We supply robot cells to machine builders, who fit our grippers to small collaborative arms in their own machines. Their customers change products often, and today they change the gripper each time. We need one three-finger electric gripper for mixed parts. It must hold round parts from all sides, flat-sided parts between parallel pads, and thin or small parts between two fingertips, and it must change between these grips without a person. Rounded or uneven parts should be wrapped by the fingertips, not only pinched. Builders often fit fingertips of their own, so ours must come off with hand tools. A part must not fall when the arm cuts the power.

The maker is a precision engineering firm with milling, turning, grinding, gear cutting, sheet metal work, printing and assembly. It buys castings, mouldings, forgings, heat treatment, coatings and circuit boards from outside.

| Need | Target or limit |
|---|---|
| Volume | 400 a year |
| Factory cost | about €1,800 |
| Payload, held by friction of 0.3 | 1.8 kg, with the arm accelerating at 10 m/s² |
| Force at each pad | adjustable, 10 to 65 N |
| Round parts | 15 to 110 mm |
| Flat-sided parts | 1 to 95 mm |
| Wrap on rounded parts of 50 mm and over | fingertips lean in by 20° |
| Closing time, empty, three fingers | 0.7 s |
| Change of grip | 1.5 s |
| Length from arm face, any position | 260 mm |
| Diameter, fully open | 200 mm |
| Mass with mounting parts | 2.0 kg |
| Arm face | ISO 9409-1-50-4-M6: four M6 on 50 mm, 31.5 mm centring bore, 6 mm pin |
| Supply and signals | 24 V DC, 1 A peak, and CAN, through one 4-pole M8 connector |
| Protection | IP40, indoors |
| Life | 1 million grips |

# The design

**What the parts ask of the fingers**

With the arm accelerating upward, 1.8 kg weighs 1.8 × 19.8 = 36 N. Two pads at 65 N and a friction of 0.3 hold 39 N, and three round a part hold 58 N, so 65 N is enough in every grip while the part's centre lies between the pads. Each pad must travel from 55 mm to 7.5 mm from the centre.

**Reaching 110 mm and still turning the fingers**

1. **Swinging fingers, not sliding jaws.** A jaw with 47.5 mm of travel and a guide of equal length needs a rail of about 95 mm. Two such rails cannot turn about axes 55 mm apart. A finger on a 56 mm link stands on a round base only 41 mm across, so the whole finger can turn.

2. **One fixed finger and two that swivel in opposite senses.** The bases lie on a 32 mm radius. At 0° the fingers point to the centre; at −30° two face each other; at +60° both face the third. One motor does all of this. A second swivel motor would add a gearhead, an encoder and a bridge, which the cost aim rules out.

3. **A parallelogram keeps the pad upright, and one side of it can stretch.** The wide link and the spring link are both 56 mm between pins. With a rigid second link the pad could never wrap. Here a spring holds the link shut with 35 N, and the link can lengthen by 7 mm. When a 50 mm part stops the wide link, the tip leans in by about 23°.

4. **The drive acts through a rocker, not on the wide link.** If the drive pushed the wide link, everything would stop when that link met the part. The rocker turns on the same root pin and pushes the fingertip through a 43.5 mm coupler, so it can go on and curl the tip.

**One push for three fingers**

5. **One motor and one lift plate.** Three separate drives would give each finger its own force, but need two more motors, screws, encoders and bearing pairs. The cost aim decides for one. The plate lifts three push rods by 15 mm.

6. **Each push rod runs on its finger's swivel axis.** It turns with the base while the motor stays still, so no cable crosses a moving joint.

7. **A trapezoidal screw, 8 × 1.5 mm, not a ball screw.** Near shut a pad moves 4.6 mm per millimetre of lift, so three pads ask 3 × 65 × 4.6 = 900 N. With friction in pins and guides I allow 1,030 N, to be tested. An 8 × 2 ball screw would need only 0.36 N m for that, but it runs back and would need a brake. The trapezoidal thread rises 1.5 in π × 7.25, a slope of 0.066, and locks itself at ordinary greased friction.

8. **A 28 mm gearmotor beside the screw.** It gives 0.35 N m. Gears of 18 and 46 teeth make 0.89 N m, and at 30 % efficiency the screw pushes about 1,100 N. Placing the 55 mm motor in line would make the gripper longer. At peak torque the winding takes 4.5 A in 0.9 Ω, or 18 W, which is 0.8 A from 24 V. The current can drop once the part is held.

9. **Two 8 mm columns guide the lift plate.** In a two-finger pinch, two rods of 300 N act 16 mm off centre: 9.6 N m. Shared by two columns, that is about 95 MPa. Columns of 6 mm would see 226 MPa and bend three times as far.

**Turning a loaded finger**

10. **One crossed roller ring, 30 × 41 × 5 mm, under each swivelling base.** With 65 N at the end of the pad, 120 mm above the ring, the moment is 7.8 N m. With 300 N of thrust the equivalent load is 65 + 2 × 7,800/35.5 + 0.44 × 300 = 640 N, against a static rating of 1,970 N. Two ordinary bearings would need height between them, which the palm lacks.

11. **Swivel gears.** The 16 mm gearmotor gives 0.3 N m × 62/20 = 0.93 N m. Held sideways by two fingers, the payload puts 18 N on each pad, up to 27 mm from its swivel axis, and both load the gearing the same way: 1.0 N m. That is above the rating but inside the motor's peak of 0.45 × 62/20 = 1.4 N m, which is not for holding a part, so the planned swivel brake must act on the pinion side of the gearhead and carry this load. An idler reverses the second finger. A pin in an arc slot ends the travel.

**A shell that is also the frame**

12. **Three covers join palm to foot.** They carry about 9 N m from payload and own weight. That is about 75 N at the worst tab screw, half of what an M3 clamped with 1 kN holds at a friction of 0.15, so no inner frame is needed. The wall is 2.5 mm. The drive plate hangs from the palm on three posts, so the covers need not carry the grip force.

13. **A separate adapter for the arm.** It bolts on first; the gripper then slides in and is held by four side screws. An off-centre dowel lets it go on one way only.

**Making 400 a year**

- Body parts are milled from 6061, and finger links and bases from 7075. Die casting would save metal, but its tools would be spread over few pieces, and the bearing seats would still need machining.
- Finger pins are turned from 420 stainless, hardened and ground. They run in pressed bronze bushes that can be replaced.
- The swivel sleeves are 7075 with hard anodised teeth. The grip gears are hobbed from 42CrMo4.
- Pads are rubber, glued to a backing held by two M3 screws 15 mm apart, which a 2 mm hex key undoes. Builders use the same holes for their own tips.
- Motors, bearings, sintered guide bushes, clips, screws, socket and plug are bought.

**Leads**

The board sits on the inside of the socket cover. Motor leads pass through clips on the column ends and loop in the foot, clear of the screw.

**Assembly and service**

1. Press in the bushes and build the spring links and fingers on the bench.
2. Build screw, lift plate, columns and motors on the drive plate.
3. Fit rings, retainers, sleeves and idler to the palm.
4. Time the sleeves with two rods that reach into the drive plate, mesh the pinion, screw the drive on and draw the rods.
5. Add push rods, bases and fingers.
6. Plug in the leads while the socket cover stands off, then close the covers and fit the foot.
7. Bolt the adapter to the arm and slide the gripper in.

For service, a finger comes off by its E-clips and pins once the root pin's set screw is loose, and the covers open with the foot removed.

**Check against the brief**

| Target | Verdict |
|---|---|
| 400 a year | to be worked out: no piece needs a dedicated mould or die, but the machine hours are not summed yet |
| Cost | not costed, which must be done before release, with the swivel brake and faster motor included; served by one grip motor, one swivel motor and no casting tools |
| Payload | missed sideways in two fingers, where the swivel gearing sees 1.0 N m against 0.93 N m rated, a load that the swivel brake must take over; otherwise to be tested: friction holds 39 N in the weakest grip against 36 N |
| 10 to 65 N | to be tested: near shut, 65 N asks an estimated 1,030 N of the screw's 1,100 N, and at 10 N screw friction blurs the motor current |
| Round parts | met: 11 to 122 mm |
| Flat-sided parts | met: 0 to 106 mm; two opposed pads have 2.9 mm each to spare |
| Wrap | met from 50 to about 100 mm: about 23° at 50 mm, when the part bears on the wide links; missed above that, where the fingers cannot open far enough to lean in by 20°, so the wide link, the spring link and the coupler must be longer, and the lift's stroke with them to keep the force, both still to be worked out |
| Closing time | missed: 14 mm at 20 mm/s is 0.70 s without ramps; the grip motor needs a faster winding, sized for the ramps and the longer stroke. It will draw more current from its bridge, and its gearhead, driven at 8 × 2,200 = 17,600 rpm unloaded already, must allow the higher speed |
| Change of grip | met with the fingers open: 90° in 1.0 s, plus short ramps; to be tested from shut: opening first would add 0.75 s, so the controller starts the turn at half opening, when each pad stands about 3 mm outside its swivel axis. That takes 0.38 + 1.0 = 1.38 s and leaves 0.12 s for ramps, with clearance and time still to be tested |
| Power cut | missed: the screw locks the grip, but only gear friction holds the swivel against a sideways load; the swivel motor needs a brake that closes without power, its room and cost to be worked out |
| Length | to be checked: 234.5 mm with the links vertical leaves 25.5 mm for the longer links, the longer stroke and the swivel brake |
| Diameter | to be checked: 180 mm leaves 10 mm a side for the longer links |
| Mass | to be checked: 1.8 kg leaves 0.2 kg for the longer links and stroke, the faster grip motor, the swivel brake, the slot plates and the key release |
| Arm face, connector | met: four M6 on 50 mm, a 31.46 mm spigot for the 31.5 mm bore, a hole for the 6 mm pin; one 4-pole M8 socket |
| Supply current | met as drawn while the controller limits it: 0.8 A for the grip motor at peak torque, 0.17 A for the swivel motor and 0.02 A for the board make 0.99 A; what the swivel brake draws while open is still to be fitted in |
| IP40 | missed: the slots in the finger bases keep out a finger but not a wire; each needs a thin split plate that slides on the base with its drive link, its room under the rocker and its wear to be tested |
| Life | to be tested: the nut's thread carries about 6 MPa |

These weak spots stay open; the last three we must also put to the buyer, whose answer isn't in yet:

- A finger that meets something alone gets the force of all three, 195 N at the 65 N setting. That brings its swivel ring to about 1.9 kN, close to its rating, and matters beside people. So the controller closes at the 10 N setting, 30 N for a lone finger, and adds force only once the fingers stop at the taught part size; what a hand gets must be measured.
- There is no hand release, so a caught hand stays caught. The grip drive must turn by a key from the side of the shell, as the hand or a part can cover the palm; how the key turns the upright shafts, and a plug for its hole, are still to be worked out.
- The pads move about 24 mm away from the palm as they close, so the arm must draw back when picking from a table.
- An unloaded pad has an estimated 2 mm of play near shut. The push rods' end float of 0.15 mm makes 0.7 mm of it, and must be shimmed down if thin parts need it.
- A hard grip on the very root of a pad curls the tip. Above 38 N there the pads don't stay parallel, so flat parts must sit further out or the link spring must be stronger.

The model that follows doesn't yet have the longer links and stroke, the faster grip motor, the swivel brake, the slot plates or the key release. We will not release it until they are all in and tried, and the controller's closing force and early turn with them.

design.py (build123d, millimetres) builds the pieces and their assembly, and ends with product, the parts list, where each made piece names the folder of its shop programs. Its other words: bodies: what moves as one, the first standing still; joins: how the copies of a body hold; joints: a tree, each at 0 in the pose drawn; after: joints that move first; flexible: thin and springy; stops: copies that meet at the end of a range; loops: pins that close a linkage; couples: gears, screws, belts and cables; springs: their two ends; cables: drawn only; order: each copy with the way it comes from, and how far; show: about six seconds of the product at work; stands: false if it is held, hung or bolted down; mounted: what a wall, door or bench holds; hosted: borne by the machine named in part_of; part_of: the larger machine; yearly: how many are made in a year; spec: the ratings, loads, sizes and flows of such a product; lead: screwed in along its way; drives: what moves each axis; tools: tool points with their payload. Part 1 of 3:

FILE: design.py
"""Three-finger adaptive electric gripper.

Sizes are in the gripper's own frame: z runs from the foot's underside to the fingertips, the fixed finger
stands at +y. HANG turns it over, as it hangs from an arm. In a finger, x points outward from the swivel
axis and w runs along the pins, positive on the coupler's side.
"""
from functools import cache
from math import acos, asin, atan2, cos, degrees, pi, radians, sin, sqrt, tan

from build123d import *


# ---- Body: six-sided sections as (z, distance of the wide faces, distance of the narrow faces)
FOOT_END = (0, 41, 38.5)
FOOT_RIM = (10, 43, 40.5)
PALM_RIM = (88, 43, 58.5)
PALM_END = (104, 39, 54)
CORNER_R = 9
WIDE = PALM_RIM[1]
FOOT_TOP, PALM_UNDER, PALM_TOP = FOOT_RIM[0], PALM_RIM[0], PALM_END[0]
FACE_TURNS = (0, 120, 240)  # front cover, socket cover, plain cover
WALL = 2.5
SEAM = 0.1
TAB_H, TAB_T, TAB_SLOPE, TAB_R, TAB_ROOT_R, TAB_MARGIN = 8, 4.5, 60, 4, 2, 7.2
PALM_SCREW_X, PALM_SCREW_Z = 12.6, PALM_UNDER - TAB_H / 2
FOOT_SCREW_X, FOOT_SCREW_Z = 9.6, FOOT_TOP + TAB_H / 2
TABS = ((PALM_SCREW_X, PALM_SCREW_Z, PALM_UNDER, -1), (FOOT_SCREW_X, FOOT_SCREW_Z, FOOT_TOP, 1))  # screws, rim, and the way that the tab points
MID_SCREW_X, MID_SCREW_Z, MID_BOSS_D = 15.3, 62, 9
LUG_FACE, LUG_W, LUG_H, LUG_R = 34.3, 7.6, 11.5, 1.5  # tapped lugs of the covers, behind the tabs
FOOT_FLOOR, FOOT_POCKET, FOOT_WELL_D = 3.5, (35.5, 35), 28
M3_CLEAR, M3_SINK_D, M3_SINK, M3_CSK_D = 3.4, 6, 3.1, 6.8
M4_CLEAR, M4_SINK_D, M4_SINK = 4.5, 7.5, 4
M2_CLEAR, M25_CLEAR, M25_CSK_D, LEAD_IN = 2.4, 2.9, 5.7, 0.3
KEY_PIN, KEY_SEAT, KEY_HOLE, KEY_SLIP = (3, 6), 3, 3.7, 0.03  # dowels that clock the finger bases and the foot

# ---- Arm adapter, ISO 9409-1-50-4-M6
ADAPTER_TURN = 30
ADAPTER_AF, ADAPTER_CORNER_D, ADAPTER_WALL = 64, 75, 6
ADAPTER_WALL_H, ADAPTER_PLATE_T, FLANGE_T = 11.5, 3, 6.5
FLANGE_D, FLANGE_PCD, SPIGOT_D, SPIGOT_H, DOWEL_D, DOWEL_DEEP = 63, 50, 31.46, 3, 6, 6  # ISO 9409-1-50-4-M6
M6_CLEAR, M6_SINK_D, M6_SINK = 6.6, 11, 6.2
SIDE_SCREW_X, SIDE_SCREW_Z, SIDE_TAP = 12.5, -6.5, (9.5, 11)
TONGUE_W, TONGUE_L, TONGUE_H, TONGUE_R, PILOT_D, PILOT_H = 36, ADAPTER_AF - 2 * ADAPTER_WALL - 0.06, 11, 2, 20, 3.5
FOOT_KEY = Vector(0, -18)  # off centre, so that the gripper goes on one way only
FLANGE_Z = -(ADAPTER_WALL_H + ADAPTER_PLATE_T + FLANGE_T)

# ---- Finger linkage
FINGER_TURNS = (90, 210, 330)  # fixed finger, then the two that swivel
BASE_R = 32
ROOT = Vector(-9, 117)  # root pin: x from the swivel axis, z
LINK_L, COUPLER_L, DRIVE_LINK_L = 56, 43.5, 35
ROCKER_MID, ROCKER_L = 18.7, 30.6
TAIL_MID, TAIL_END = Vector(9.1, -4.6), Vector(16, -8)  # the carrier's pins, from the tip pin
LINK_ANGLE = 38
PIN_D, PIN_RUN, RUN, PRESS, RING_PRESS = 5, 0.03, 0.04, 0.03, 0.01
SHANK_D = PIN_D - PIN_RUN
EYE_R, EYE_T, EYE_W = 5, 4, 5.5  # eyes lie from EYE_W to EYE_W + EYE_T
BUSH_D, BUSH_FLANGE_D, BUSH_FLANGE_T, CHEEK_BUSH_L = 6.5, 8, 0.4, 2.5
PLAY = 0.1
FORK_IN, FORK_OUT = EYE_W - BUSH_FLANGE_T - PLAY, EYE_W + EYE_T + PLAY
HUB_W, EAR_W, LINK_W = 8, 8.5, 12.5  # half widths: hub and carrier, inside and outside of the wide link
LINK_BACK, LINK_GAPS, LINK_POCKET_W, LINK_POCKET_T, LINK_RIB = 2.5, (9.5, 7.5), 10, 5.5, (24, 32)
LINK_BLEND, GAP_R, POCKET_R, POCKET_END = 4.5, 2.5, 3, 6
ROCKER_W, ROCKER_BLEND, CHEEK_NOSE, FORK_R, BAR_BLEND, TAIL_BLEND = 9, 3.2, 5, 1.6, 3.5, 4
BAR_W, BIG_EYE_R, DRIVE_BAR_W, BULGE_R = 7.5, 6.7, 6, 6.5
ARM_W, CHEEK_START, SLOT_START = 2, 7, 9.2  # rocker: inner face of its arm, start of its cheek and of its fork
BRIDGE_END, BRIDGE_STEP = 10.4, 2.5  # the fork's floor is stepped: it is deep only where the drive link swings, and leaves the cheek a thick bridge
POST_W, POST_T = 13, 2.5  # root lugs of the base
STAY_LUGS, STAY_R = ((2.5, FORK_IN), (FORK_OUT, 13)), 4.5  # lugs that carry the spring link
TIP_T, TIP_H, TIP_BEVEL, TAIL_W = 4.5, 35, 4, 5
PAD_FROM, PAD_TO, PAD_W, PAD_R, BACKING_T, PAD_T, PAD_INSET = 7, 40.5, 20, 6, 5.5, 2, 0.4
PAD_SCREWS = (12, 27)
CLIP_D, CLIP_GROOVE, CLIP_T, GROOVE_W, PIN_END = 9, 4, 0.7, 0.75, 2.1  # DIN 6799 4
LINK_PIN_GRIP = LINK_W - ARM_W

# ---- Spring link, measured from its lower eye
TUBE_D, TUBE_FROM, TUBE_TO, TUBE_EYE_D, FLAT_TO = 11.5, 6.5, 44.5, 9, 6
TUBE_BORE, TUBE_FLOOR, GLAND_D, GLAND_PITCH, GLAND_L = 8.25, 8.5, 9, 0.75, 5.5
GLAND_HEAD, GLAND_AF, ROD_D = 1.5, 10, 5
RELIEF_W, GLAND_RELIEF, ROD_RELIEF = 1.2, 7.9, 3  # thread reliefs
PISTON_T, PISTON_SLEEVE_D, ROD_THREAD_L, PISTON_TAP, CURL = 3, 5.8, 6, (7.5, 9.5), 7
SPRING_OD, SPRING_WIRE, SPRING_COILS, SPRING_FREE = 8, 1, 14, 44  # 35 N on its stop, 50 N fully curled
SPRING_FROM, SPRING_TO = TUBE_FLOOR + PISTON_T, TUBE_TO - GLAND_L
ROD_SHOULDER, GLAND_TAP_Z = SPRING_TO - CURL, SPRING_TO - 1

# ---- Finger bases and their bearings
DISC_D, DISC_T, RECESS_D, RECESS_Z = 41, 5.5, 41.6, 98
BASE_SCREW_R, BASE_SCREW_TURNS, BASE_TAP, BASE_KEY_TURN = 12, (94, 213, 354), (8, 9.5), 24
DISC_SLOT, WINDOW_R = (-5.7, 6, -11, 1.2), 2.5  # x from, x to, y from, y to
WINDOW, LINK_WAY, LINK_WAY_TO = (-6.7, 6.7, -12.3, 5.6), (-10.3, -4.8), 9.8
SWIVEL_BEARING, SWIVEL_SHOULDER, SHOULDER_D, ABUTMENT_D, JOURNAL_SLIP = (30, 41, 5), 2, 38, 33, 0.02
BASE_FLOOR, NIP = RECESS_Z + 1, 0.2  # base and retainer stand clear by NIP, so that each bears on its own ring of the bearing
SLEEVE_TOP, BEARING_TOP = BASE_FLOOR - NIP, RECESS_Z - SWIVEL_SHOULDER
BEARING_Z = BEARING_TOP - SWIVEL_BEARING[2]
RETAINER_BORE, RETAINER_T, RETAINER_TAP = 37.5, BEARING_Z - PALM_UNDER, (6, 7)
RETAINER_SCREW_R, RETAINER_SCREW_TURNS, RETAINER_EAR_R, RETAINER_BLEND = 23.5, (-108, -30, 30, 108), 3.5, 2.2

# ---- Swivel drive
SWIVEL_MODULE, SLEEVE_TEETH, SWIVEL_TEETH, SWIVEL_GEAR_Z, SWIVEL_GEAR_T = 0.6, 62, 20, 82, 5.5
PINION_BEARING, PINION_HUB_D, PINION_FROM, PINION_TO, PINION_BORE_TO, PINION_BUSH_SEAT = -20, 10, 74.5, 90.5, 81, 3
PINION_JOURNAL_D = 4.8  # it runs clear in its bush, which only catches the shaft's bending at a stall
IDLER_HEAD_D, IDLER_HEAD_T, IDLER_SEAT_D, IDLER_SEAT, IDLER_HOLE, IDLER_T = 8, 1.5, 4, 6, 7, 5.8
SWIVEL_MOTOR = dict(d=16, gear=26, can=23, encoder=(15, 6), boss=(8, 1.5), shaft=(4, 12), pcd=13, screw=2, holes=2, turn=0)
SWIVEL_SET_Z, BACKLASH = 77.5, 0.04
OPPOSED, PARALLEL = -30, 60  # the swivel's ends: two fingers face each other, or both face the third
STOP_PIN, STOP_R, STOP_FROM, STOP_SLOT_DEEP, STOP_SEAT, STOP_HOLE = (4, 18), 14.4, 45, 2.5, 6, 7.2  # a pin in an arc slot of each sleeve

# ---- Grip drive
PLATE_TOP, PLATE_T, PLATE_WEB, PLATE_WIDE, PLATE_NARROW, PLATE_R, MOTOR_ROOM = 72, 13.5, 4, 34, 48.5, 2.6, 0.6
PLATE_UNDER, MOTOR_Z = PLATE_TOP - PLATE_T, PLATE_TOP - PLATE_WEB
PLATE_TONGUE_W, PLATE_TONGUE_TO, PLATE_POCKET, MOTOR_TAP = 10.6, 40.2, (19, (18.6, 10.7)), 5
POSTS, STAND_D, STAND_PILOT_D, STAND_PILOT_H, POST_SINK = ((0, -34.5), (15, 43.5), (-15, 43.5)), 7, 5.5, 1.5, 6  # rear posts
STAND_SEAT, POST_TAP, FRONT_POST_TAP, MID_TAP, NUT_TAP = 2, (7.3, 8.2), 8, (7, 8.5), 6.5  # depths, tapped and drilled
GRIP_MODULE, SCREW_TEETH, GRIP_TEETH, GRIP_GEAR_Z, GRIP_GEAR_T = 0.8, 46, 18, 73, 5.5
GRIP_HUB_D, GRIP_HUB_H, GRIP_MOTOR_TURN = 12, 5, 150
GRIP_HUB_TOP = GRIP_GEAR_Z + GRIP_GEAR_T + GRIP_HUB_H
GRIP_SET_Z = GRIP_HUB_TOP - GRIP_HUB_H / 2
GRIP_MOTOR = dict(d=28, gear=18, can=28, encoder=(18, 9), boss=(14, 2), shaft=(6, 15), pcd=22, screw=3, holes=4, turn=0)
SCREW_BEARING, SCREW_SHOULDER_D, COLLAR_D, COLLAR_T = (6, 19, 6), 16, 9, 1.5  # 726A, a pair back to back
SPACER_T = PLATE_T - 2 * SCREW_BEARING[2]
LEAD_D, LEAD, SCREW_FROM, SCREW_TO, RELIEF_D, RELIEF_L = 8, 1.5, 23, 91.5, 6, 2.5  # Tr 8 x 1.5
CREST_GAP, GROOVE_FLOOR, FLANK, THREAD_LEAD_IN, SCREW_TURN = 0.15, 0.5, 15, 1, 36
SHAFT_FLAT, FLAT_L, SET_SCREW_L = 0.5, 4.2, 3  # flats for the set screws
LOCK_PITCH, LOCK_ROOM_D, LOCK_ROOM_TO = 1, 14, SCREW_TO + 1  # the lock nut's thread, and its room in the palm
NUT_D, NUT_L, NUT_FLANGE_D, NUT_FLANGE_T, NUT_PCD, NUT_TAIL_D, NUT_TAIL_L = 12.5, 6, 22.5, 3, 17.5, 12, 7
LIFT_T, LIFT_ARM_W, LIFT_HUB_D, LIFT_BOSS_D = 10, 12, 22, 15
GUIDE, GUIDE_SHOULDER_D = (8, 12, 12), 9.5  # sintered bush: bore, outside, length; its shoulder takes the thrust of homing
# Two columns keep the lift plate square when the fingers pull unequally: the 9.6 N m of a two-finger pinch bend them with 95 MPa.
COLUMN_R, COLUMN_FROM, COLUMN_HEAD_D, COLUMN_HEAD_T, COLUMN_SINK_D, COLUMN_TAP = 19.5, 18.5, 10, 2, 10.5, (7.8, 9)
STROKE, PINCH, CENTRIC = 15, 14.4, 14  # two opposed pads meet at PINCH, three at CENTRIC; the rest takes up the play and squeezes the pads
HEAD_D, HEAD_BELOW, HEAD_ABOVE, HEAD_FLATS = 12, 6.5, 5, 7  # push rod
ROD_BUSH, END_FLOAT, ROD_TAP, ROD_WASHER = (6, 7.5, 9), 0.15, (6.2, 7.2), (3.2, 9, 0.8)  # bush: bore, outside, flange
STEM_L, JOURNAL_L = PLATE_T + STROKE - BUSH_FLANGE_T, LIFT_T + 2 * BUSH_FLANGE_T + END_FLOAT

# ---- Electrics, on the socket cover
SOCKET_Z, SOCKET_HOLE, LAMP_Z, LAMP_D = 37, 10.2, 49, 3
CONTACT_R, SOCKET_BACK, LAMP_LEG_X, LAMP_LEG_L = 1.75, 10, 1.25, 4
PLUG_H, PLUG_ARM = 18, 21
BOARD_W, BOARD_FROM, BOARD_TO, BOARD_T, BOARD_R, BOARD_BACK, BOARD_EYE_D = 50, 12, 57, 1.6, 2, 32, 12
BOARD_SCREWS, BOARD_BOSS_D, BOARD_HOLE, BOARD_TAP = ((-14.5, 27.5), (14.5, 27.5), (-21, 53), (21, 53)), 5.5, 2.7, (5.5, 7)  # x, z
HEADERS = {  # kind, ways, and x, y and turn on the board
    "Supply": ("JST PH", 4, -21.4, 26, 270), "Lamp": ("JST ZH", 2, 13, 53, 0), "Phase": ("Molex Micro-Fit", 3, -17.3, 16.3, 0),
    "Encoder": ("JST ZH", 5, 4.5, 16, 180), "Swivel": ("JST ZH", 6, 17.5, 16, 180)}
HEADER_SIZES = {  # pitch, length beyond the ways, width, height with its plug
    "JST ZH": (1.5, 1.5, 3.5, 5.6), "JST PH": (2, 1.9, 4.5, 8), "Molex Micro-Fit": (3, 3.65, 4.4, 17.3)}
LEAD_CLIPS = ((4, 170), (3, 166))  # for the leads of each motor: the bundle's size, and the way from the column to the loop
BAND_W, BAND_T, BAND_GAP, BAND_BEND, BAND_HOLE, BAND_LEG, BAND_WASHER = 10, 1.2, 0.2, 1, 4.4, 8, (4.3, 9, 0.8)  # nylon P-clip


# ---------------------------------------------------------------- layout
def polar(r, angle):
    return Vector(r * cos(radians(angle)), r * sin(radians(angle)))


def bearing_of(a, b):
    return degrees(atan2((b - a).Y, (b - a).X))


def meet(a, from_a, b, from_b, side):
    """The point at these distances from a and b, to the left (1) or right (-1) of the way from a to b."""
    span = (b - a).length
    return a + polar(from_a, bearing_of(a, b) + side * degrees(acos((span**2 + from_a**2 - from_b**2) / (2 * span * from_a))))


TIP = ROOT + polar(LINK_L, LINK_ANGLE)
STAY = ROOT + TAIL_END
KNEE = meet(ROOT, ROCKER_L, TIP + TAIL_MID, COUPLER_L, -1)
ROCKER_ANGLE = bearing_of(ROOT, KNEE)
PUSH = ROOT + polar(ROCKER_MID, ROCKER_ANGLE)
WRIST = Vector(0, PUSH.Y - sqrt(DRIVE_LINK_L**2 - PUSH.X**2))  # the push rod's pin, on the swivel axis
OPEN = PLATE_TOP + HEAD_BELOW - WRIST.Y  # the push rods' heads rest on their guides
LIFT_TOP = PLATE_UNDER - STROKE - OPEN
LIFT_UNDER = LIFT_TOP - LIFT_T
SCREW_ROOT_D, NUT_BORE, NUT_ROOT_D = LEAD_D - LEAD - 2 * CREST_GAP, LEAD_D - LEAD, LEAD_D + 2 * CREST_GAP
THREAD_END = PLATE_UNDER - COLLAR_T - RELIEF_L
NUT_GROOVE_Z = (SCREW_FROM + LEAD * (0.5 - SCREW_TURN / 360) - LIFT_UNDER) % LEAD  # where the nut's groove crosses +x
BASES = [polar(BASE_R, turn) for turn in FINGER_TURNS]
SLEEVE_CENTRES = SWIVEL_MODULE * (SLEEVE_TEETH + SWIVEL_TEETH) / 2
PINION = BASES[1] + polar(SLEEVE_CENTRES, PINION_BEARING)
IDLER = meet(PINION, SWIVEL_MODULE * SWIVEL_TEETH, BASES[2], SLEEVE_CENTRES, 1)
MOTOR = polar(GRIP_MODULE * (SCREW_TEETH + GRIP_TEETH) / 2, GRIP_MOTOR_TURN)
STOP_PINS = [BASES[1] + polar(STOP_R, FINGER_TURNS[1] + STOP_FROM + PARALLEL), BASES[2] + polar(STOP_R, FINGER_TURNS[2] + STOP_FROM - OPPOSED)]
FLANGE_SCREWS = [polar(FLANGE_PCD / 2, 45 + 90 * k) for k in range(4)]
BASE_SCREWS = [polar(BASE_SCREW_R, turn) for turn in BASE_SCREW_TURNS]
BASE_KEY = polar(BASE_SCREW_R, BASE_KEY_TURN)
RIGGING_HOLES = [polar(BASE_R, turn) + polar(BASE_SCREW_R, turn + BASE_KEY_TURN) for turn in FINGER_TURNS[1:]]
RETAINER_SCREWS = [polar(RETAINER_SCREW_R, turn) for turn in RETAINER_SCREW_TURNS]
NUT_SCREWS = [polar(NUT_PCD / 2, turn) for turn in FINGER_TURNS]
COLUMNS = [polar(COLUMN_R, turn) for turn in FINGER_TURNS[1:]]
UP = (Align.CENTER, Align.CENTER, Align.MIN)
DOWN = (Align.CENTER, Align.CENTER, Align.MAX)
FLIP = Rot(180, 0, 0)


def level(z):
    return Plane.XY.offset(z)


def face(distance, turn=0):
    """A plane parallel to a wide face, looking outward; its y is the gripper's z."""
    return Plane(Rot(0, 0, turn) * Plane.XZ.offset(distance).location)


def on_pivot(pivot, w=0, way=1, angle=0):
    return Location((pivot.X, pivot.Y, w), angle) * (Location() if way > 0 else FLIP)


def motor_holes(motor):
    return [polar(motor["pcd"] / 2, motor["turn"] + 360 * k / motor["holes"]) for k in range(motor["holes"])]


def meshed(centre, teeth, mate, mate_teeth, mate_turn):
    """The turn at which a gear's teeth lie in the gaps of its mate."""
    line = bearing_of(mate, centre)
    return (line + 180 + (line - mate_turn) * mate_teeth / teeth + 180 / teeth) % (360 / teeth)


# ---------------------------------------------------------------- shared features
def hexagon(wide, narrow):
    half = (2 * narrow - wide) / sqrt(3)
    return [tuple(Vector(side * half, -wide).rotate(Axis.Z, turn))[:2] for turn in FACE_TURNS for side in (-1, 1)]


@cache
def tapered(lower, upper, inset=0):
    """A length of the six-sided body with its rounded corners, or what lies `inset` inside it."""
    high = upper[0] - lower[0]
    with BuildPart() as length:
        with Locations((0, 0, lower[0])):
            Box(4 * WIDE, 4 * WIDE, high, align=UP)
        for turn in FACE_TURNS:
            for k, angle in ((1, turn - 90), (2, turn + 90)):
                inward = polar(-high, angle) + Vector(0, 0, upper[k] - lower[k])
                split(bisect_by=Plane(origin=polar(lower[k], angle) + Vector(0, 0, lower[0]), z_dir=inward).offset(inset))
        fillet(length.edges().group_by(Axis.Z)[1], CORNER_R - inset)
    return length.part


def tab(screw_x, rim, way, gap=0):
    """A cover tab that stands on the rim at that z, with a fillet at each side of its root."""
    base = 2 * (screw_x + TAB_MARGIN + gap * tan(radians(TAB_SLOPE / 2)))
    with BuildSketch() as outline:
        with Locations(Location((0, rim), 0 if way > 0 else 180)):
            Trapezoid(base, TAB_H + gap, TAB_SLOPE, align=(Align.CENTER, Align.MIN))
            Rectangle(base + 2 * TAB_ROOT_R + 1, 1, align=(Align.CENTER, Align.MAX))
        fillet(outline.vertices().group_by(Axis.Y)[::way][1].sort_by(Axis.X)[1:3], TAB_ROOT_R - gap)
        fillet(outline.vertices().group_by(Axis.Y)[::way][-1], TAB_R + gap)
        split(bisect_by=Plane(origin=(0, rim, 0), z_dir=(0, way, 0)))
    return outline.sketch


def rounded(x0, x1, y0, y1, r):
    return Pos((x0 + x1) / 2, (y0 + y1) / 2) * RectangleRounded(x1 - x0, y1 - y0, r, mode=Mode.PRIVATE)


def window(opening, reach):
    """The opening in a finger's base, with the way for its drive link."""
    with BuildSketch() as outline:
        add(rounded(*opening, WINDOW_R))
        add(rounded(0, reach, *LINK_WAY, WINDOW_R))
    return outline.sketch


def retainer_outline(gap=0):
    """A ring with an ear for each screw; with a gap, its recess."""
    rim = SWIVEL_BEARING[1] / 2 - NIP + gap
    with BuildSketch() as outline:
        Circle(rim)
        for turn in RETAINER_SCREW_TURNS:
            with Locations(Location(polar(RETAINER_SCREW_R / 2, turn), turn)):
                SlotCenterToCenter(RETAINER_SCREW_R, 2 * (RETAINER_EAR_R + gap))
        fillet([v for v in outline.vertices() if abs(Vector(v).length - rim) < 0.01], RETAINER_BLEND - gap)
    return outline.sketch


def gear(module, teeth):
    """Involute teeth of 20 degrees, one of them on +x."""
    pitch = module * teeth / 2
    base, root, top = pitch * cos(radians(20)), pitch - 1.25 * module, pitch + module
    involute = lambda r: sqrt(max((r / base) ** 2 - 1, 0)) - acos(min(base / r, 1))
    half = lambda r: degrees((pi * module / 2 - BACKLASH) / (2 * pitch) + involute(pitch) - involute(r))
    flank, step = (max(base, root), pitch, top), 360 / teeth
    with BuildSketch() as outline:
        with BuildLine():
            for k in range(teeth):
                on = lambda r, side, more=0: polar(r, (k + more) * step + side * half(r))
                for side in (-1, 1):
                    ThreePointArc(*(on(r, side) for r in flank))
                    if root < base:
                        Line(on(root, side), on(base, side))
                ThreePointArc(on(top, -1), on(top, 0), on(top, 1))
                ThreePointArc(on(root, 1), polar(root, (k + 0.5) * step), on(root, -1, 1))
        make_face()
    return outline.sketch


def turned(*outline):
    """A round piece about z from its outline: (diameter, z), or (diameter, z, chamfer)."""
    with BuildPart() as piece:
        with BuildSketch(Plane.XZ) as section:
            Polygon(*((p[0] / 2, p[1]) for p in outline), align=None)
            for d, z, size in (p for p in outline if len(p) == 3):
                chamfer(section.vertices().sort_by_distance((d / 2, z, 0))[0], size)
        revolve(axis=Axis.Z)
    return piece.part


def bore(d, depth, mouth=LEAD_IN):
    """A bore with its lead-in, down from z = 0."""
    with BuildPart(mode=Mode.PRIVATE) as room:
        Cylinder(d / 2, depth, align=DOWN)
        Cone(d / 2, d / 2 + mouth, mouth, align=DOWN)
    return room.part


def tapped(d, depth, drilled):
    """A blind tapped hole, down from z = 0, with the drilled length under the thread."""
    with BuildPart(mode=Mode.PRIVATE) as room:
        Cylinder(d / 2, depth, align=DOWN)
        Cylinder((d - {2.5: 0.45, 3: 0.5, 4: 0.7}[d]) / 2, drilled, align=DOWN)
    return room.part


def set_screw_hole(z, reach, side=1):
    return Location((0, 0, z), (0, side * 90, 0)) * Cylinder(1.5, reach, align=UP, mode=Mode.PRIVATE)


def through(d, spot, low, high):
    """A bore along z with a lead-in at each end."""
    return Pos(spot.X, spot.Y) * turned((0, low), (d + 2 * LEAD_IN, low), (d, low + LEAD_IN), (d, high - LEAD_IN), (d + 2 * LEAD_IN, high), (0, high))


# ---------------------------------------------------------------- body
def make_palm():
    with BuildPart() as palm:
        add(tapered(PALM_RIM, PALM_END))
        for turn in FACE_TURNS:
            with BuildSketch(face(WIDE, turn)):
                add(tab(PALM_SCREW_X, PALM_UNDER, -1))
            extrude(amount=-TAB_T)
            with Locations(face(WIDE, turn)), Locations((-PALM_SCREW_X, PALM_SCREW_Z), (PALM_SCREW_X, PALM_SCREW_Z)):
                CounterBoreHole(M3_CLEAR / 2, M3_SINK_D / 2, M3_SINK, TAB_T)
        with BuildSketch(level(PALM_TOP)):
            with Locations(*BASES):
                Circle(RECESS_D / 2)
        extrude(amount=RECESS_Z - PALM_TOP, mode=Mode.SUBTRACT)
        # Each swivel bearing goes in from below, up to a shoulder; its retainer lies flush under it
        with Locations(level(RECESS_Z)), Locations(*BASES[1:]):
            Hole(SHOULDER_D / 2, RECESS_Z - PALM_UNDER)
        with BuildSketch(level(PALM_UNDER)):
            with PolarLocations(BASE_R, 2, FINGER_TURNS[1], 240):
                add(retainer_outline(PLAY))
        extrude(amount=RETAINER_T + NIP, mode=Mode.SUBTRACT)
        with Locations(level(BEARING_Z)), PolarLocations(BASE_R, 2, FINGER_TURNS[1], 240), Locations(*RETAINER_SCREWS), Locations(FLIP):
            add(tapped(2.5, *RETAINER_TAP), mode=Mode.SUBTRACT)
        with Locations(level(PALM_UNDER)):
            with Locations(*BASES[1:]), Locations(FLIP):
                add(bore(SWIVEL_BEARING[1] - RING_PRESS, BEARING_TOP - PALM_UNDER), mode=Mode.SUBTRACT)
            with Locations(PINION), Locations(FLIP):
                add(bore(BUSH_D, PINION_BUSH_SEAT), mode=Mode.SUBTRACT)
            with Locations(IDLER), Locations(FLIP):
                add(bore(IDLER_SEAT_D, IDLER_HOLE), mode=Mode.SUBTRACT)
            with Locations(*POSTS), Locations(FLIP):
                add(bore(STAND_PILOT_D, STAND_SEAT), mode=Mode.SUBTRACT)
            with Locations(*POSTS[1:]), Locations(FLIP):
                add(tapped(3, *POST_TAP), mode=Mode.SUBTRACT)
            Cylinder(LOCK_ROOM_D / 2, LOCK_ROOM_TO - PALM_UNDER, align=UP, mode=Mode.SUBTRACT)
        with Locations(level(PALM_TOP)), Locations(POSTS[0]):
            CounterBoreHole(M3_CLEAR / 2, M3_SINK_D / 2, M3_SINK, PALM_TOP - PALM_UNDER)
        # The fixed finger's base stands on a pilot like the end of a swivel sleeve
        seat, pilot = Plane(Rot(0, 0, FINGER_TURNS[0]) * Pos(BASE_R, 0, BASE_FLOOR)), SWIVEL_BEARING[0] - RUN
        with Locations(seat):
            Cylinder(RECESS_D / 2, BASE_FLOOR - BEARING_TOP + NIP, align=DOWN, mode=Mode.SUBTRACT)
            add(turned((0, 0), (pilot, 0, LEAD_IN), (pilot, BEARING_Z - BASE_FLOOR), (0, BEARING_Z - BASE_FLOOR)))
            with Locations(*BASE_SCREWS):
                Hole(1.5, BASE_FLOOR - PALM_UNDER)
            with Locations(BASE_KEY):
                add(bore(KEY_PIN[0] + KEY_SLIP, BASE_FLOOR - PALM_UNDER), mode=Mode.SUBTRACT)
        with BuildSketch(seat):
            add(window(WINDOW, LINK_WAY_TO))
        extrude(amount=PALM_UNDER - BASE_FLOOR, mode=Mode.SUBTRACT)
    return palm.part


def make_foot():
    across = Plane(Rot(0, 0, ADAPTER_TURN))
    with BuildPart() as foot:
        add(tapered(FOOT_END, FOOT_RIM))
        for turn in FACE_TURNS:
            with BuildSketch(face(WIDE, turn)):
                add(tab(FOOT_SCREW_X, FOOT_TOP, 1))
            extrude(amount=-TAB_T)
            with Locations(face(WIDE, turn)), Locations((-FOOT_SCREW_X, FOOT_SCREW_Z), (FOOT_SCREW_X, FOOT_SCREW_Z)):
                CounterBoreHole(M3_CLEAR / 2, M3_SINK_D / 2, M3_SINK, TAB_T)
        add(tapered(FOOT_END, FOOT_RIM) + tapered(FOOT_RIM, PALM_RIM), mode=Mode.INTERSECT)
        with BuildSketch(across):  # tongue and pilot for the adapter
            RectangleRounded(TONGUE_W, TONGUE_L, TONGUE_R)
        extrude(amount=-TONGUE_H)
        with Locations((0, 0, -TONGUE_H)):
            add(turned((0, 0), (PILOT_D - RUN, 0), (PILOT_D - RUN, -PILOT_H, LEAD_IN), (0, -PILOT_H)))
        with Locations(across.offset(-TONGUE_H)), Locations(FOOT_KEY), Locations(FLIP):
            add(bore(KEY_PIN[0] - PRESS, KEY_HOLE), mode=Mode.SUBTRACT)
        for turn in (ADAPTER_TURN, ADAPTER_TURN + 180):
            with Locations(face(TONGUE_L / 2, turn)), Locations((-SIDE_SCREW_X, SIDE_SCREW_Z), (SIDE_SCREW_X, SIDE_SCREW_Z)):
                add(tapped(4, *SIDE_TAP), mode=Mode.SUBTRACT)
        with BuildSketch(level(FOOT_FLOOR)) as pocket:
            Polygon(*hexagon(*FOOT_POCKET), align=None)
            fillet(pocket.vertices(), CORNER_R - WALL)
        extrude(amount=FOOT_TOP, mode=Mode.SUBTRACT)
        with Locations((0, 0, FOOT_FLOOR)):
            Cylinder(FOOT_WELL_D / 2, TONGUE_H, align=DOWN, mode=Mode.SUBTRACT)
    return foot.part


def make_adapter():
    """Built square to its channel; the tongue of the foot lies between its walls."""
    with BuildPart() as adapter:
        with BuildSketch():
            Rectangle(ADAPTER_AF, ADAPTER_AF)
            Circle(ADAPTER_CORNER_D / 2, mode=Mode.INTERSECT)
        extrude(amount=-ADAPTER_WALL_H - ADAPTER_PLATE_T)
        with Locations((0, 0, FLANGE_Z)):
            Cylinder(FLANGE_D / 2, FLANGE_T, align=UP)
            add(turned((0, 0), (SPIGOT_D, 0), (SPIGOT_D, -SPIGOT_H, LEAD_IN), (0, -SPIGOT_H)))
            with Locations((0, FLANGE_PCD / 2)), Locations(FLIP):
                add(bore(DOWEL_D, DOWEL_DEEP), mode=Mode.SUBTRACT)
        Box(2 * ADAPTER_AF, ADAPTER_AF - 2 * ADAPTER_WALL, ADAPTER_WALL_H, align=DOWN, mode=Mode.SUBTRACT)
        with Locations((0, 0, -ADAPTER_WALL_H)):
            add(bore(PILOT_D, ADAPTER_PLATE_T + FLANGE_T + SPIGOT_H), mode=Mode.SUBTRACT)
            with Locations(FOOT_KEY):
                add(bore(M3_CLEAR, KEY_HOLE), mode=Mode.SUBTRACT)
            with Locations(*FLANGE_SCREWS):
                CounterBoreHole(M6_CLEAR / 2, M6_SINK_D / 2, M6_SINK, ADAPTER_PLATE_T + FLANGE_T)
        for turn in (0, 180):
            with Locations(face(ADAPTER_AF / 2, turn)), Locations((-SIDE_SCREW_X, SIDE_SCREW_Z), (SIDE_SCREW_X, SIDE_SCREW_Z)):
                CounterBoreHole(M4_CLEAR / 2, M4_SINK_D / 2, M4_SINK, ADAPTER_WALL)
    return adapter.part


@cache
def make_plain_cover():
    """A wide face with half of each narrow face, as it stands at the front."""
    with BuildPart() as cover:
        add(tapered(FOOT_RIM, PALM_RIM))
        add(tapered(FOOT_RIM, PALM_RIM, WALL), mode=Mode.SUBTRACT)
        for side in (-1, 1):
            split(bisect_by=Plane(origin=(0, 0, 0), z_dir=polar(1, 270 + side * 30)).offset(SEAM / 2))
        for x, z, rim, way in TABS:
            with BuildSketch(face(WIDE - WALL)):
                with Locations((-x, rim + way * LUG_H / 2), (x, rim + way * LUG_H / 2)):
                    RectangleRounded(LUG_W, LUG_H, LUG_R)
            extrude(amount=LUG_FACE - (WIDE - WALL))
            with BuildSketch(face(WIDE)):
                add(tab(x, rim, way, SEAM))
            extrude(amount=-TAB_T, mode=Mode.SUBTRACT)
            with Locations(face(WIDE - TAB_T)), Locations((-x, z), (x, z)):
                Hole(1.5, TAB_T)
    return cover.part


def make_front_cover():
    spots = [(-MID_SCREW_X, MID_SCREW_Z), (MID_SCREW_X, MID_SCREW_Z)]
    with BuildPart() as cover:
        add(make_plain_cover())
        with BuildSketch(face(WIDE - WALL)):  # bosses that bear on the drive plate
            with Locations(*spots):
                Circle(MID_BOSS_D / 2)
        extrude(amount=PLATE_WIDE - (WIDE - WALL))
        with Locations(face(WIDE)), Locations(*spots):
            CounterBoreHole(M3_CLEAR / 2, M3_SINK_D / 2, M3_SINK, WIDE - PLATE_WIDE)
    return cover.part


def make_socket_cover():
    with BuildPart() as cover:
        add(make_plain_cover())
        with BuildSketch(face(WIDE - WALL)):  # bosses for the board
            with Locations(*BOARD_SCREWS):
                Circle(BOARD_BOSS_D / 2)
        extrude(amount=BOARD_BACK - (WIDE - WALL))
        with Locations(face(BOARD_BACK)), Locations(*BOARD_SCREWS), Locations(FLIP):
            add(tapped(2.5, *BOARD_TAP), mode=Mode.SUBTRACT)
        with Locations(face(WIDE)):
            with Locations((0, SOCKET_Z)):
                Hole(SOCKET_HOLE / 2, WALL)
            with Locations((0, LAMP_Z)):
                Hole(LAMP_D / 2, WALL)
    return cover.part


# ---------------------------------------------------------------- finger
def lug(pin, radius):
    with BuildSketch() as outline:
        with Locations(pin):
            Circle(radius)
            Rectangle(2 * radius, pin.Y - PALM_TOP, align=(Align.CENTER, Align.MAX))
    return outline.sketch


def make_finger_base():
    with BuildPart() as base:
        with Locations((0, 0, PALM_TOP)):
            Cylinder(DISC_D / 2, DISC_T, align=DOWN)
        with BuildSketch(Plane.XZ.offset(POST_W), Plane.XZ.offset(-POST_W - POST_T)):
            add(lug(ROOT, EYE_R))
        extrude(amount=POST_T)
        for inner, outer in STAY_LUGS:
            with BuildSketch(Plane.XZ.offset(-outer)):
                add(lug(STAY, STAY_R))
            extrude(amount=outer - inner)
        Cylinder(DISC_D / 2, 2 * ROOT.Y, align=UP, mode=Mode.INTERSECT)
        with Locations(Plane.XZ):
            with Locations(*(on_pivot(ROOT, side * POST_W, -side) for side in (-1, 1))):
                add(bore(BUSH_D, POST_T), mode=Mode.SUBTRACT)
            with Locations(on_pivot(STAY, -STAY_LUGS[0][0]), on_pivot(STAY, -STAY_LUGS[1][1], -1)):
                add(bore(BUSH_D, 2 * POST_T), mode=Mode.SUBTRACT)
        with Locations((0, 0, BEARING_TOP)):  # ring that clamps the bearing and takes the sleeve's end
            Cylinder(ABUTMENT_D / 2, BASE_FLOOR - BEARING_TOP, align=UP)
            with Locations(FLIP):
                add(bore(SWIVEL_BEARING[0], BASE_FLOOR - BEARING_TOP), mode=Mode.SUBTRACT)
        with Locations(level(BASE_FLOOR)), Locations(BASE_KEY), Locations(FLIP):
            add(bore(KEY_PIN[0] - PRESS, KEY_HOLE), mode=Mode.SUBTRACT)
        with BuildSketch(level(PALM_TOP)):
            add(window(DISC_SLOT, DISC_D))
        extrude(amount=BEARING_TOP - PALM_TOP, mode=Mode.SUBTRACT)
        with Locations(level(PALM_TOP)), Locations(*BASE_SCREWS):
            Cylinder(M3_SINK_D / 2, M3_SINK, align=DOWN, mode=Mode.SUBTRACT)
            Cylinder(M3_CLEAR / 2, DISC_T, align=DOWN, mode=Mode.SUBTRACT)
    return base.part


def make_wide_link():
    """Along x from the root pin; +y is the face that meets the work."""
    with BuildPart() as link:
        with BuildSketch() as side:
            with Locations((0, 0), (LINK_L, 0)):
                Circle(EYE_R)
            with Locations((0, -LINK_BACK)):
                Rectangle(LINK_L, LINK_BACK + EYE_R, align=(Align.MIN, Align.MIN))
            fillet(side.vertices().filter_by_position(Axis.Y, -LINK_BACK - 0.1, -LINK_BACK + 0.1), LINK_BLEND)
        extrude(amount=LINK_W, both=True)
        chamfer(link.faces().filter_by(Axis.Z).edges(), LEAD_IN)
        with Locations((0, 0), (LINK_L, 0)), Locations(Pos(0, 0, -EAR_W), Pos(0, 0, EAR_W) * FLIP):
            add(bore(BUSH_D, LINK_W - EAR_W), mode=Mode.SUBTRACT)
        with BuildSketch(Plane.XZ):
            add(rounded(-2 * EYE_R, LINK_GAPS[0], -EAR_W, EAR_W, GAP_R))
            add(rounded(LINK_L - LINK_GAPS[1], LINK_L + 2 * EYE_R, -EAR_W, EAR_W, GAP_R))
        extrude(amount=EYE_R, both=True, mode=Mode.SUBTRACT)
        with BuildSketch(Plane.XZ.offset(LINK_BACK - LINK_POCKET_T)):
            add(rounded(POCKET_END, LINK_RIB[0], -LINK_POCKET_W, LINK_POCKET_W, POCKET_R))
            add(rounded(LINK_RIB[1], LINK_L - POCKET_END, -LINK_POCKET_W, LINK_POCKET_W, POCKET_R))
        extrude(amount=2 * EYE_R, mode=Mode.SUBTRACT)
    return link.part


def make_rocker():
    """Along x from the root pin: a hub, and a fork for the drive link and the coupler."""
    with BuildPart() as rocker:
        with BuildSketch(level(ARM_W)) as side:
            with Locations((0, 0), (ROCKER_L, 0)):
                Circle(EYE_R)
            with Locations((ROCKER_MID, 0)):
                Circle(BULGE_R)
            Rectangle(ROCKER_L, ROCKER_W, align=(Align.MIN, Align.CENTER))
            fillet([v for v in side.vertices() if abs(abs(v.Y) - ROCKER_W / 2) < 0.01], ROCKER_BLEND)
        extrude(amount=LINK_W - ARM_W)
        with BuildSketch(level(HUB_W)):  # the cheek stops short of the wide link's ear
            nose = [(CHEEK_START, CHEEK_NOSE / 2), (CHEEK_START + EYE_R, CHEEK_NOSE / 2 + EYE_R), (-2 * EYE_R, CHEEK_NOSE / 2 + EYE_R)]
            Polygon(*nose, *((x, -y) for x, y in reversed(nose)), align=None)
        extrude(amount=LINK_W, mode=Mode.SUBTRACT)
        Cylinder(EYE_R, 2 * HUB_W)
        chamfer(rocker.faces().sort_by(Axis.Z)[0].edges() + rocker.faces().sort_by(Axis.Z)[-1].edges(), LEAD_IN)
        with BuildSketch(Plane.XZ):
            add(rounded(BRIDGE_END, 2 * ROCKER_L, FORK_IN, FORK_OUT, FORK_R))
        extrude(amount=BULGE_R + 1, both=True, mode=Mode.SUBTRACT)
        with BuildSketch(Plane.XZ.offset(BRIDGE_STEP)):
            add(rounded(SLOT_START, 2 * ROCKER_L, FORK_IN, FORK_OUT, FORK_R))
        extrude(amount=BULGE_R, mode=Mode.SUBTRACT)
        add(through(PIN_D, Vector(), -HUB_W, HUB_W), mode=Mode.SUBTRACT)
        for x in (ROCKER_MID, ROCKER_L):
            add(through(BUSH_D, Vector(x, 0), ARM_W, LINK_W), mode=Mode.SUBTRACT)
        add(set_screw_hole(0, EYE_R, -1), mode=Mode.SUBTRACT)
    return rocker.part


def flat_link(length, width, far_r):
    with BuildPart() as link:
        with BuildSketch() as side:
            Circle(EYE_R)
            with Locations((length, 0)):
                Circle(far_r)
            Rectangle(length, width, align=(Align.MIN, Align.CENTER))
            fillet([v for v in side.vertices() if abs(abs(v.Y) - width / 2) < 0.01], BAR_BLEND)
        extrude(amount=EYE_T)
        chamfer(link.faces().filter_by(Axis.Z).edges(), LEAD_IN)
        with Locations((0, 0), (length, 0)), Locations(FLIP):
            add(bore(BUSH_D, EYE_T), mode=Mode.SUBTRACT)
    return link.part


def make_coupler():
    return flat_link(COUPLER_L, BAR_W, EYE_R)


def make_drive_link():
    return flat_link(DRIVE_LINK_L, DRIVE_BAR_W, BIG_EYE_R)


def make_tip_carrier():
    """Round the tip pin: x outward, y toward the fingertip."""
    with BuildPart() as carrier:
        with BuildSketch() as blade:
            Circle(TIP_T)
            Polygon((-TIP_T, 0), (TIP_T, 0), (TIP_T, TIP_H - TIP_BEVEL), (TIP_T - TIP_BEVEL, TIP_H), (0, TIP_H), (0, PAD_FROM), (-TIP_T, PAD_FROM), align=None)
        with BuildSketch() as side:
            with Locations(Location(TAIL_END / 2, bearing_of(Vector(), TAIL_END))):
                SlotCenterToCenter(TAIL_END.length, 2 * TIP_T)
            add(blade.sketch)
            fillet(side.vertices().sort_by_distance((TIP_T, TIP_T / 2, 0))[0], TAIL_BLEND)
        extrude(blade.sketch, amount=HUB_W, both=True)
        chamfer(carrier.faces().filter_by(Axis.Z).edges(), LEAD_IN)
        extrude(side.sketch, amount=TAIL_W, both=True)
        add(through(SHANK_D - PRESS, Vector(), -HUB_W, HUB_W), mode=Mode.SUBTRACT)
        for spot in (TAIL_MID, TAIL_END):
            add(through(PIN_D, spot, -TAIL_W, TAIL_W), mode=Mode.SUBTRACT)
        with Locations(Plane.YZ.offset(TIP_T)), Locations(*((y, 0) for y in PAD_SCREWS)):
            CounterSinkHole(M3_CLEAR / 2, M3_CSK_D / 2, TIP_T, 90)
    return carrier.part


def pad_outline(inset=0):
    with BuildSketch() as outline:
        with Locations((0, PAD_FROM + inset)):
            Rectangle(PAD_W - 2 * inset, PAD_TO - PAD_FROM - 2 * inset, align=(Align.CENTER, Align.MIN))
        fillet(outline.vertices().group_by(Axis.Y)[-1], PAD_R - inset)
        fillet(outline.vertices().group_by(Axis.Y)[0], 1)
    return outline.sketch


def make_pad_backing():
    with BuildPart() as backing:
        extrude(pad_outline(), amount=BACKING_T)
        with Locations(*((0, y) for y in PAD_SCREWS)):
            Hole(1.5)
    return backing.part


def make_pad():
    with BuildPart() as pad:
        extrude(pad_outline(PAD_INSET), amount=PAD_T)
    return pad.part


def eye_flats(reach):
    """What is milled off a ball end to leave an eye; its hole runs along x."""
    with BuildPart(mode=Mode.PRIVATE) as waste:
        with Locations((EYE_T / 2 + 5, 0, 0), (-EYE_T / 2 - 5, 0, 0)):
            Box(10, 20, 2 * reach)
        with Locations(Location((-EYE_T / 2, 0, 0), (0, -90, 0))):
            add(bore(BUSH_D, EYE_T))
    return waste.part


def make_spring_tube():
    with BuildPart() as tube:
        add(turned((0, 0), (TUBE_EYE_D, 0), (TUBE_EYE_D, TUBE_FROM), (TUBE_D, TUBE_FROM, 0.6), (TUBE_D, TUBE_TO), (GLAND_D, TUBE_TO),
                   (GLAND_D, GLAND_TAP_Z), (TUBE_BORE, GLAND_TAP_Z), (TUBE_BORE, TUBE_FLOOR), (0, TUBE_FLOOR)))
        Sphere(TUBE_EYE_D / 2)
        add(eye_flats(TUBE_FROM), mode=Mode.SUBTRACT)
    return tube.part


def make_spring_rod():
    """Its eye is at the origin, and it runs down into the tube."""
    shoulder = ROD_SHOULDER - LINK_L
    with BuildPart() as rod:
        add(turned((0, 0), (ROD_D - RUN, 0), (ROD_D - RUN, shoulder), (ROD_RELIEF, shoulder), (ROD_RELIEF, shoulder - RELIEF_W), (4, shoulder - RELIEF_W),
                   (4, shoulder - ROD_THREAD_L, 0.5), (0, shoulder - ROD_THREAD_L)))
        Sphere(EYE_R)
        add(eye_flats(FLAT_TO), mode=Mode.SUBTRACT)
    return rod.part


def make_gland_nut():
    with BuildPart() as gland:
        add(turned((ROD_D, -GLAND_L), (GLAND_D, -GLAND_L, 0.5), (GLAND_D, -RELIEF_W), (GLAND_RELIEF, -RELIEF_W), (GLAND_RELIEF, 0), (TUBE_D, 0), (TUBE_D, GLAND_HEAD), (ROD_D, GLAND_HEAD)))
        with BuildSketch(level(-GLAND_L)):
            RegularPolygon(GLAND_AF / 2, 6, major_radius=False)
        extrude(amount=GLAND_L + GLAND_HEAD, mode=Mode.INTERSECT)
    return gland.part


def make_piston():
    length = ROD_SHOULDER - TUBE_FLOOR
    with BuildPart() as piston:  # its sleeve guides the spring and ends the curl
        add(turned((0, 0), (TUBE_BORE - 0.15, 0, LEAD_IN), (TUBE_BORE - 0.15, PISTON_T), (PISTON_SLEEVE_D, PISTON_T), (PISTON_SLEEVE_D, length), (0, length)))
        with Locations((0, 0, length)):
            add(tapped(4, *PISTON_TAP), mode=Mode.SUBTRACT)
    return piston.part


def make_link_spring():
    with BuildPart() as spring:
        Cylinder(SPRING_OD / 2, SPRING_TO - SPRING_FROM, align=UP)
        Hole(SPRING_OD / 2 - SPRING_WIRE)
    return spring.part

def clip_end(z, way):
    """The outline of a pin's end beyond the face at z: a groove for an E-clip, and a chamfer."""
    steps = [(SHANK_D, PLAY), (CLIP_GROOVE, PLAY), (CLIP_GROOVE, PLAY + GROOVE_W), (SHANK_D, PLAY + GROOVE_W), (SHANK_D, PIN_END, LEAD_IN), (0, PIN_END)]
    return [(p[0], z + way * p[1], *p[2:]) for p in steps][::way]


def pin(grip):
    return turned(*clip_end(-grip / 2, -1), *clip_end(grip / 2, 1))


def make_root_pin():
    with BuildPart() as root_pin:
        add(pin(2 * (POST_W + POST_T)))
        with Locations((PIN_D - SHAFT_FLAT, 0)):  # flat for the rocker's set screw
            Box(PIN_D, PIN_D, FLAT_L, mode=Mode.SUBTRACT)
    return root_pin.part


def make_tip_pin():
    return pin(2 * LINK_W)


def make_link_pin():
    return pin(LINK_PIN_GRIP)


def make_stub_pin():
    return turned((0, -TAIL_W), (PIN_D + PRESS, -TAIL_W, LEAD_IN), (PIN_D + PRESS, TAIL_W - 1), (SHANK_D, TAIL_W), *clip_end(EYE_W + EYE_T, 1))


def flanged_bush(length, inside=PIN_D, outside=BUSH_D, flange=BUSH_FLANGE_D):
    return turned((inside, -BUSH_FLANGE_T), (flange, -BUSH_FLANGE_T), (flange, 0), (outside + PRESS, 0), (outside + PRESS, length, LEAD_IN), (inside, length))


def make_bush():
    return flanged_bush(EYE_T)


def make_lug_bush():
    return flanged_bush(POST_T)


def make_cheek_bush():
    return turned((PIN_D, 0), (BUSH_D + PRESS, 0), (BUSH_D + PRESS, CHEEK_BUSH_L, LEAD_IN), (PIN_D, CHEEK_BUSH_L))


# ---------------------------------------------------------------- swivel drive
def make_swivel_sleeve():
    """The hole for the base's dowel goes right through: a rod in it, down into the drive plate, times the sleeve while the gears are meshed."""
    gear_top, d = SWIVEL_GEAR_Z + SWIVEL_GEAR_T, SWIVEL_BEARING[0] - JOURNAL_SLIP
    with BuildPart() as sleeve:
        with BuildSketch(level(SWIVEL_GEAR_Z)):
            add(gear(SWIVEL_MODULE, SLEEVE_TEETH))
        extrude(amount=SWIVEL_GEAR_T)
        add(turned((0, gear_top), (ABUTMENT_D, gear_top), (ABUTMENT_D, BEARING_Z), (d, BEARING_Z), (d, SLEEVE_TOP, LEAD_IN), (0, SLEEVE_TOP)))
        with BuildSketch(level(SLEEVE_TOP)):
            add(window(WINDOW, LINK_WAY_TO))
        extrude(amount=SWIVEL_GEAR_Z - SLEEVE_TOP, mode=Mode.SUBTRACT)
        with Locations(level(SLEEVE_TOP)), Locations(*BASE_SCREWS):
            add(tapped(3, *BASE_TAP), mode=Mode.SUBTRACT)
        with Locations(level(SLEEVE_TOP)), Locations(BASE_KEY):
            add(bore(KEY_PIN[0] + KEY_SLIP, SLEEVE_TOP - SWIVEL_GEAR_Z), mode=Mode.SUBTRACT)
        with BuildSketch(level(SWIVEL_GEAR_Z)):
            with BuildLine(mode=Mode.PRIVATE) as track:
                CenterArc((0, 0), STOP_R, STOP_FROM + 0.4, PARALLEL - OPPOSED - 0.8)
            SlotArc(track.wire(), STOP_PIN[0] + 2 * PLAY)
        extrude(amount=STOP_SLOT_DEEP, mode=Mode.SUBTRACT)
    return sleeve.part


def make_bearing_retainer():
    with BuildPart() as retainer:
        extrude(retainer_outline(), amount=RETAINER_T)
        Hole(RETAINER_BORE / 2)
        with Locations(*RETAINER_SCREWS), Locations(FLIP):
            CounterSinkHole(M25_CLEAR / 2, M25_CSK_D / 2, RETAINER_T, 90)
    return retainer.part


def make_swivel_pinion():
    d = SWIVEL_MOTOR["shaft"][0]
    with BuildPart() as pinion:
        with BuildSketch(level(SWIVEL_GEAR_Z)):
            add(gear(SWIVEL_MODULE, SWIVEL_TEETH))
        extrude(amount=SWIVEL_GEAR_T)
        add(turned((0, PINION_FROM), (PINION_HUB_D, PINION_FROM, LEAD_IN), (PINION_HUB_D, SWIVEL_GEAR_Z), (PINION_JOURNAL_D, SWIVEL_GEAR_Z), (PINION_JOURNAL_D, PINION_TO, LEAD_IN), (0, PINION_TO)))
        with Locations(Pos(0, 0, PINION_FROM) * FLIP):
            add(bore(d, PINION_BORE_TO - PINION_FROM), mode=Mode.SUBTRACT)
        add(set_screw_hole(SWIVEL_SET_Z, PINION_HUB_D), mode=Mode.SUBTRACT)
    return pinion.part


def make_idler():
    with BuildPart() as idler:
        extrude(gear(SWIVEL_MODULE, SWIVEL_TEETH), amount=IDLER_T)
        with Locations(FLIP):
            add(bore(PIN_D, IDLER_T), mode=Mode.SUBTRACT)
    return idler.part


def make_idler_pin():
    """From the underside of the idler; it is pressed in up to its shoulder."""
    seat = PALM_UNDER - SWIVEL_GEAR_Z
    return turned((0, -IDLER_HEAD_T), (IDLER_HEAD_D, -IDLER_HEAD_T, LEAD_IN), (IDLER_HEAD_D, 0), (PIN_D - RUN, 0), (PIN_D - RUN, seat),
                  (IDLER_SEAT_D + PRESS, seat), (IDLER_SEAT_D + PRESS, seat + IDLER_SEAT, LEAD_IN), (0, seat + IDLER_SEAT))


# ---------------------------------------------------------------- grip drive
MOTORS = ((GRIP_MOTOR, Location(MOTOR, GRIP_MOTOR_TURN)), (SWIVEL_MOTOR, Location(PINION)))


def make_drive_plate():
    with BuildPart() as plate:
        with BuildSketch(level(PLATE_UNDER)) as outline:
            Polygon(*hexagon(PLATE_WIDE, PLATE_NARROW), align=None)
            for turn in (270, GRIP_MOTOR_TURN):
                with Locations(Rot(0, 0, turn)):
                    Rectangle(PLATE_TONGUE_TO, PLATE_TONGUE_W, align=(Align.MIN, Align.CENTER))
            add(rounded(-POSTS[1][0] - 5, POSTS[1][0] + 5, PLATE_WIDE - 10, PLATE_NARROW, 5))
            corners = [v for v in outline.vertices() if v.Y < PLATE_WIDE + 5 and abs(v.Y - PLATE_WIDE + 5) > 0.01]
            fillet(corners, PLATE_R)
        extrude(amount=PLATE_T)
        with Locations(level(PLATE_TOP)):
            add(bore(SCREW_BEARING[1] - RING_PRESS, SCREW_BEARING[2]), mode=Mode.SUBTRACT)
            Hole(SCREW_SHOULDER_D / 2, PLATE_T)
            with Locations(*BASES):
                add(bore(GUIDE[1], GUIDE[2]), mode=Mode.SUBTRACT)
                Hole(GUIDE_SHOULDER_D / 2, PLATE_T)
            with Locations(*POSTS):
                add(bore(STAND_PILOT_D, STAND_SEAT), mode=Mode.SUBTRACT)
            with Locations(*STOP_PINS):
                add(bore(STOP_PIN[0] - PRESS, STOP_HOLE), mode=Mode.SUBTRACT)
            with Locations(*RIGGING_HOLES):
                add(bore(KEY_PIN[0] + KEY_SLIP, STOP_HOLE), mode=Mode.SUBTRACT)
            with Locations(*COLUMNS):
                Cylinder(COLUMN_SINK_D / 2, COLUMN_HEAD_T, align=DOWN, mode=Mode.SUBTRACT)
                with Locations((0, 0, -COLUMN_HEAD_T)):
                    add(bore(GUIDE[0], PLATE_T), mode=Mode.SUBTRACT)
            with Locations(POSTS[0]):
                add(tapped(3, FRONT_POST_TAP, PLATE_T), mode=Mode.SUBTRACT)
            for motor, place in MOTORS:
                with Locations(place):
                    add(bore(motor["boss"][0], PLATE_WEB), mode=Mode.SUBTRACT)
            with Locations(MOTORS[0][1]), Locations(*motor_holes(GRIP_MOTOR)):
                CounterSinkHole(M3_CLEAR / 2, M3_CSK_D / 2, PLATE_WEB, 90)
            with Locations(MOTORS[1][1]), Locations(*motor_holes(SWIVEL_MOTOR)):
                Hole(M2_CLEAR / 2, PLATE_WEB)
        with Locations(level(PLATE_UNDER)):
            with Locations(FLIP):
                add(bore(SCREW_BEARING[1] - RING_PRESS, SCREW_BEARING[2]), mode=Mode.SUBTRACT)
            with Locations(*POSTS[1:]), Locations(FLIP):
                CounterBoreHole(M3_CLEAR / 2, M3_SINK_D / 2, POST_SINK, PLATE_T)
            for d, place in ((GRIP_MOTOR["d"] + MOTOR_ROOM, MOTOR), (SWIVEL_MOTOR["d"] + MOTOR_ROOM, PINION), PLATE_POCKET):
                with Locations(place):
                    Cylinder(d / 2, PLATE_T - PLATE_WEB, align=UP, mode=Mode.SUBTRACT)
        with BuildSketch(level(PLATE_UNDER)):  # the tongue over the grip motor is web only
            with Locations(Rot(0, 0, GRIP_MOTOR_TURN) * Pos(MOTOR.length, 0)):
                Rectangle(GRIP_MOTOR["d"], GRIP_MOTOR["d"] + MOTOR_ROOM, align=(Align.MIN, Align.CENTER))
        extrude(amount=PLATE_T - PLATE_WEB, mode=Mode.SUBTRACT)
        with Locations(face(PLATE_WIDE)), Locations((-MID_SCREW_X, MID_SCREW_Z), (MID_SCREW_X, MID_SCREW_Z)):
            add(tapped(3, *MID_TAP), mode=Mode.SUBTRACT)
    return plate.part


def make_post():
    length, pilot = PALM_UNDER - PLATE_TOP, STAND_PILOT_D - RUN
    return turned((M3_CLEAR, -STAND_PILOT_H), (pilot, -STAND_PILOT_H, LEAD_IN), (pilot, 0), (STAND_D, 0), (STAND_D, length), (pilot, length),
                  (pilot, length + STAND_PILOT_H, LEAD_IN), (M3_CLEAR, length + STAND_PILOT_H))


def make_guide_column():
    """It is pressed into the drive plate up to its head. Its free end is tapped for a lead clip."""
    neck, seat, run = PLATE_TOP - COLUMN_HEAD_T, GUIDE[0] + PRESS, GUIDE[0] - PIN_RUN
    with BuildPart() as column:
        add(turned((0, COLUMN_FROM), (run, COLUMN_FROM, LEAD_IN), (run, PLATE_UNDER), (seat, PLATE_UNDER + 1), (seat, neck), (COLUMN_HEAD_D, neck), (COLUMN_HEAD_D, PLATE_TOP, LEAD_IN), (0, PLATE_TOP)))
        with Locations(Pos(0, 0, COLUMN_FROM) * FLIP):
            add(tapped(4, *COLUMN_TAP), mode=Mode.SUBTRACT)
    return column.part


def thread_turn(floor_d, open_d):
    """One turn of the groove of a right-hand trapezoidal thread, from +x at z = 0."""
    mouth = GROOVE_FLOOR / 2 + abs(open_d - floor_d) / 2 * tan(radians(FLANK))
    with BuildPart(mode=Mode.PRIVATE) as groove:
        with BuildLine() as path:
            Helix(LEAD, LEAD, floor_d / 2)
        with BuildSketch(Plane.XZ):
            with BuildLine():
                Polyline((floor_d / 2, -GROOVE_FLOOR / 2), (open_d / 2, -mouth), (open_d / 2, mouth), (floor_d / 2, GROOVE_FLOOR / 2), close=True)
            make_face()
        sweep(path=path.line, is_frenet=True)
    return groove.part
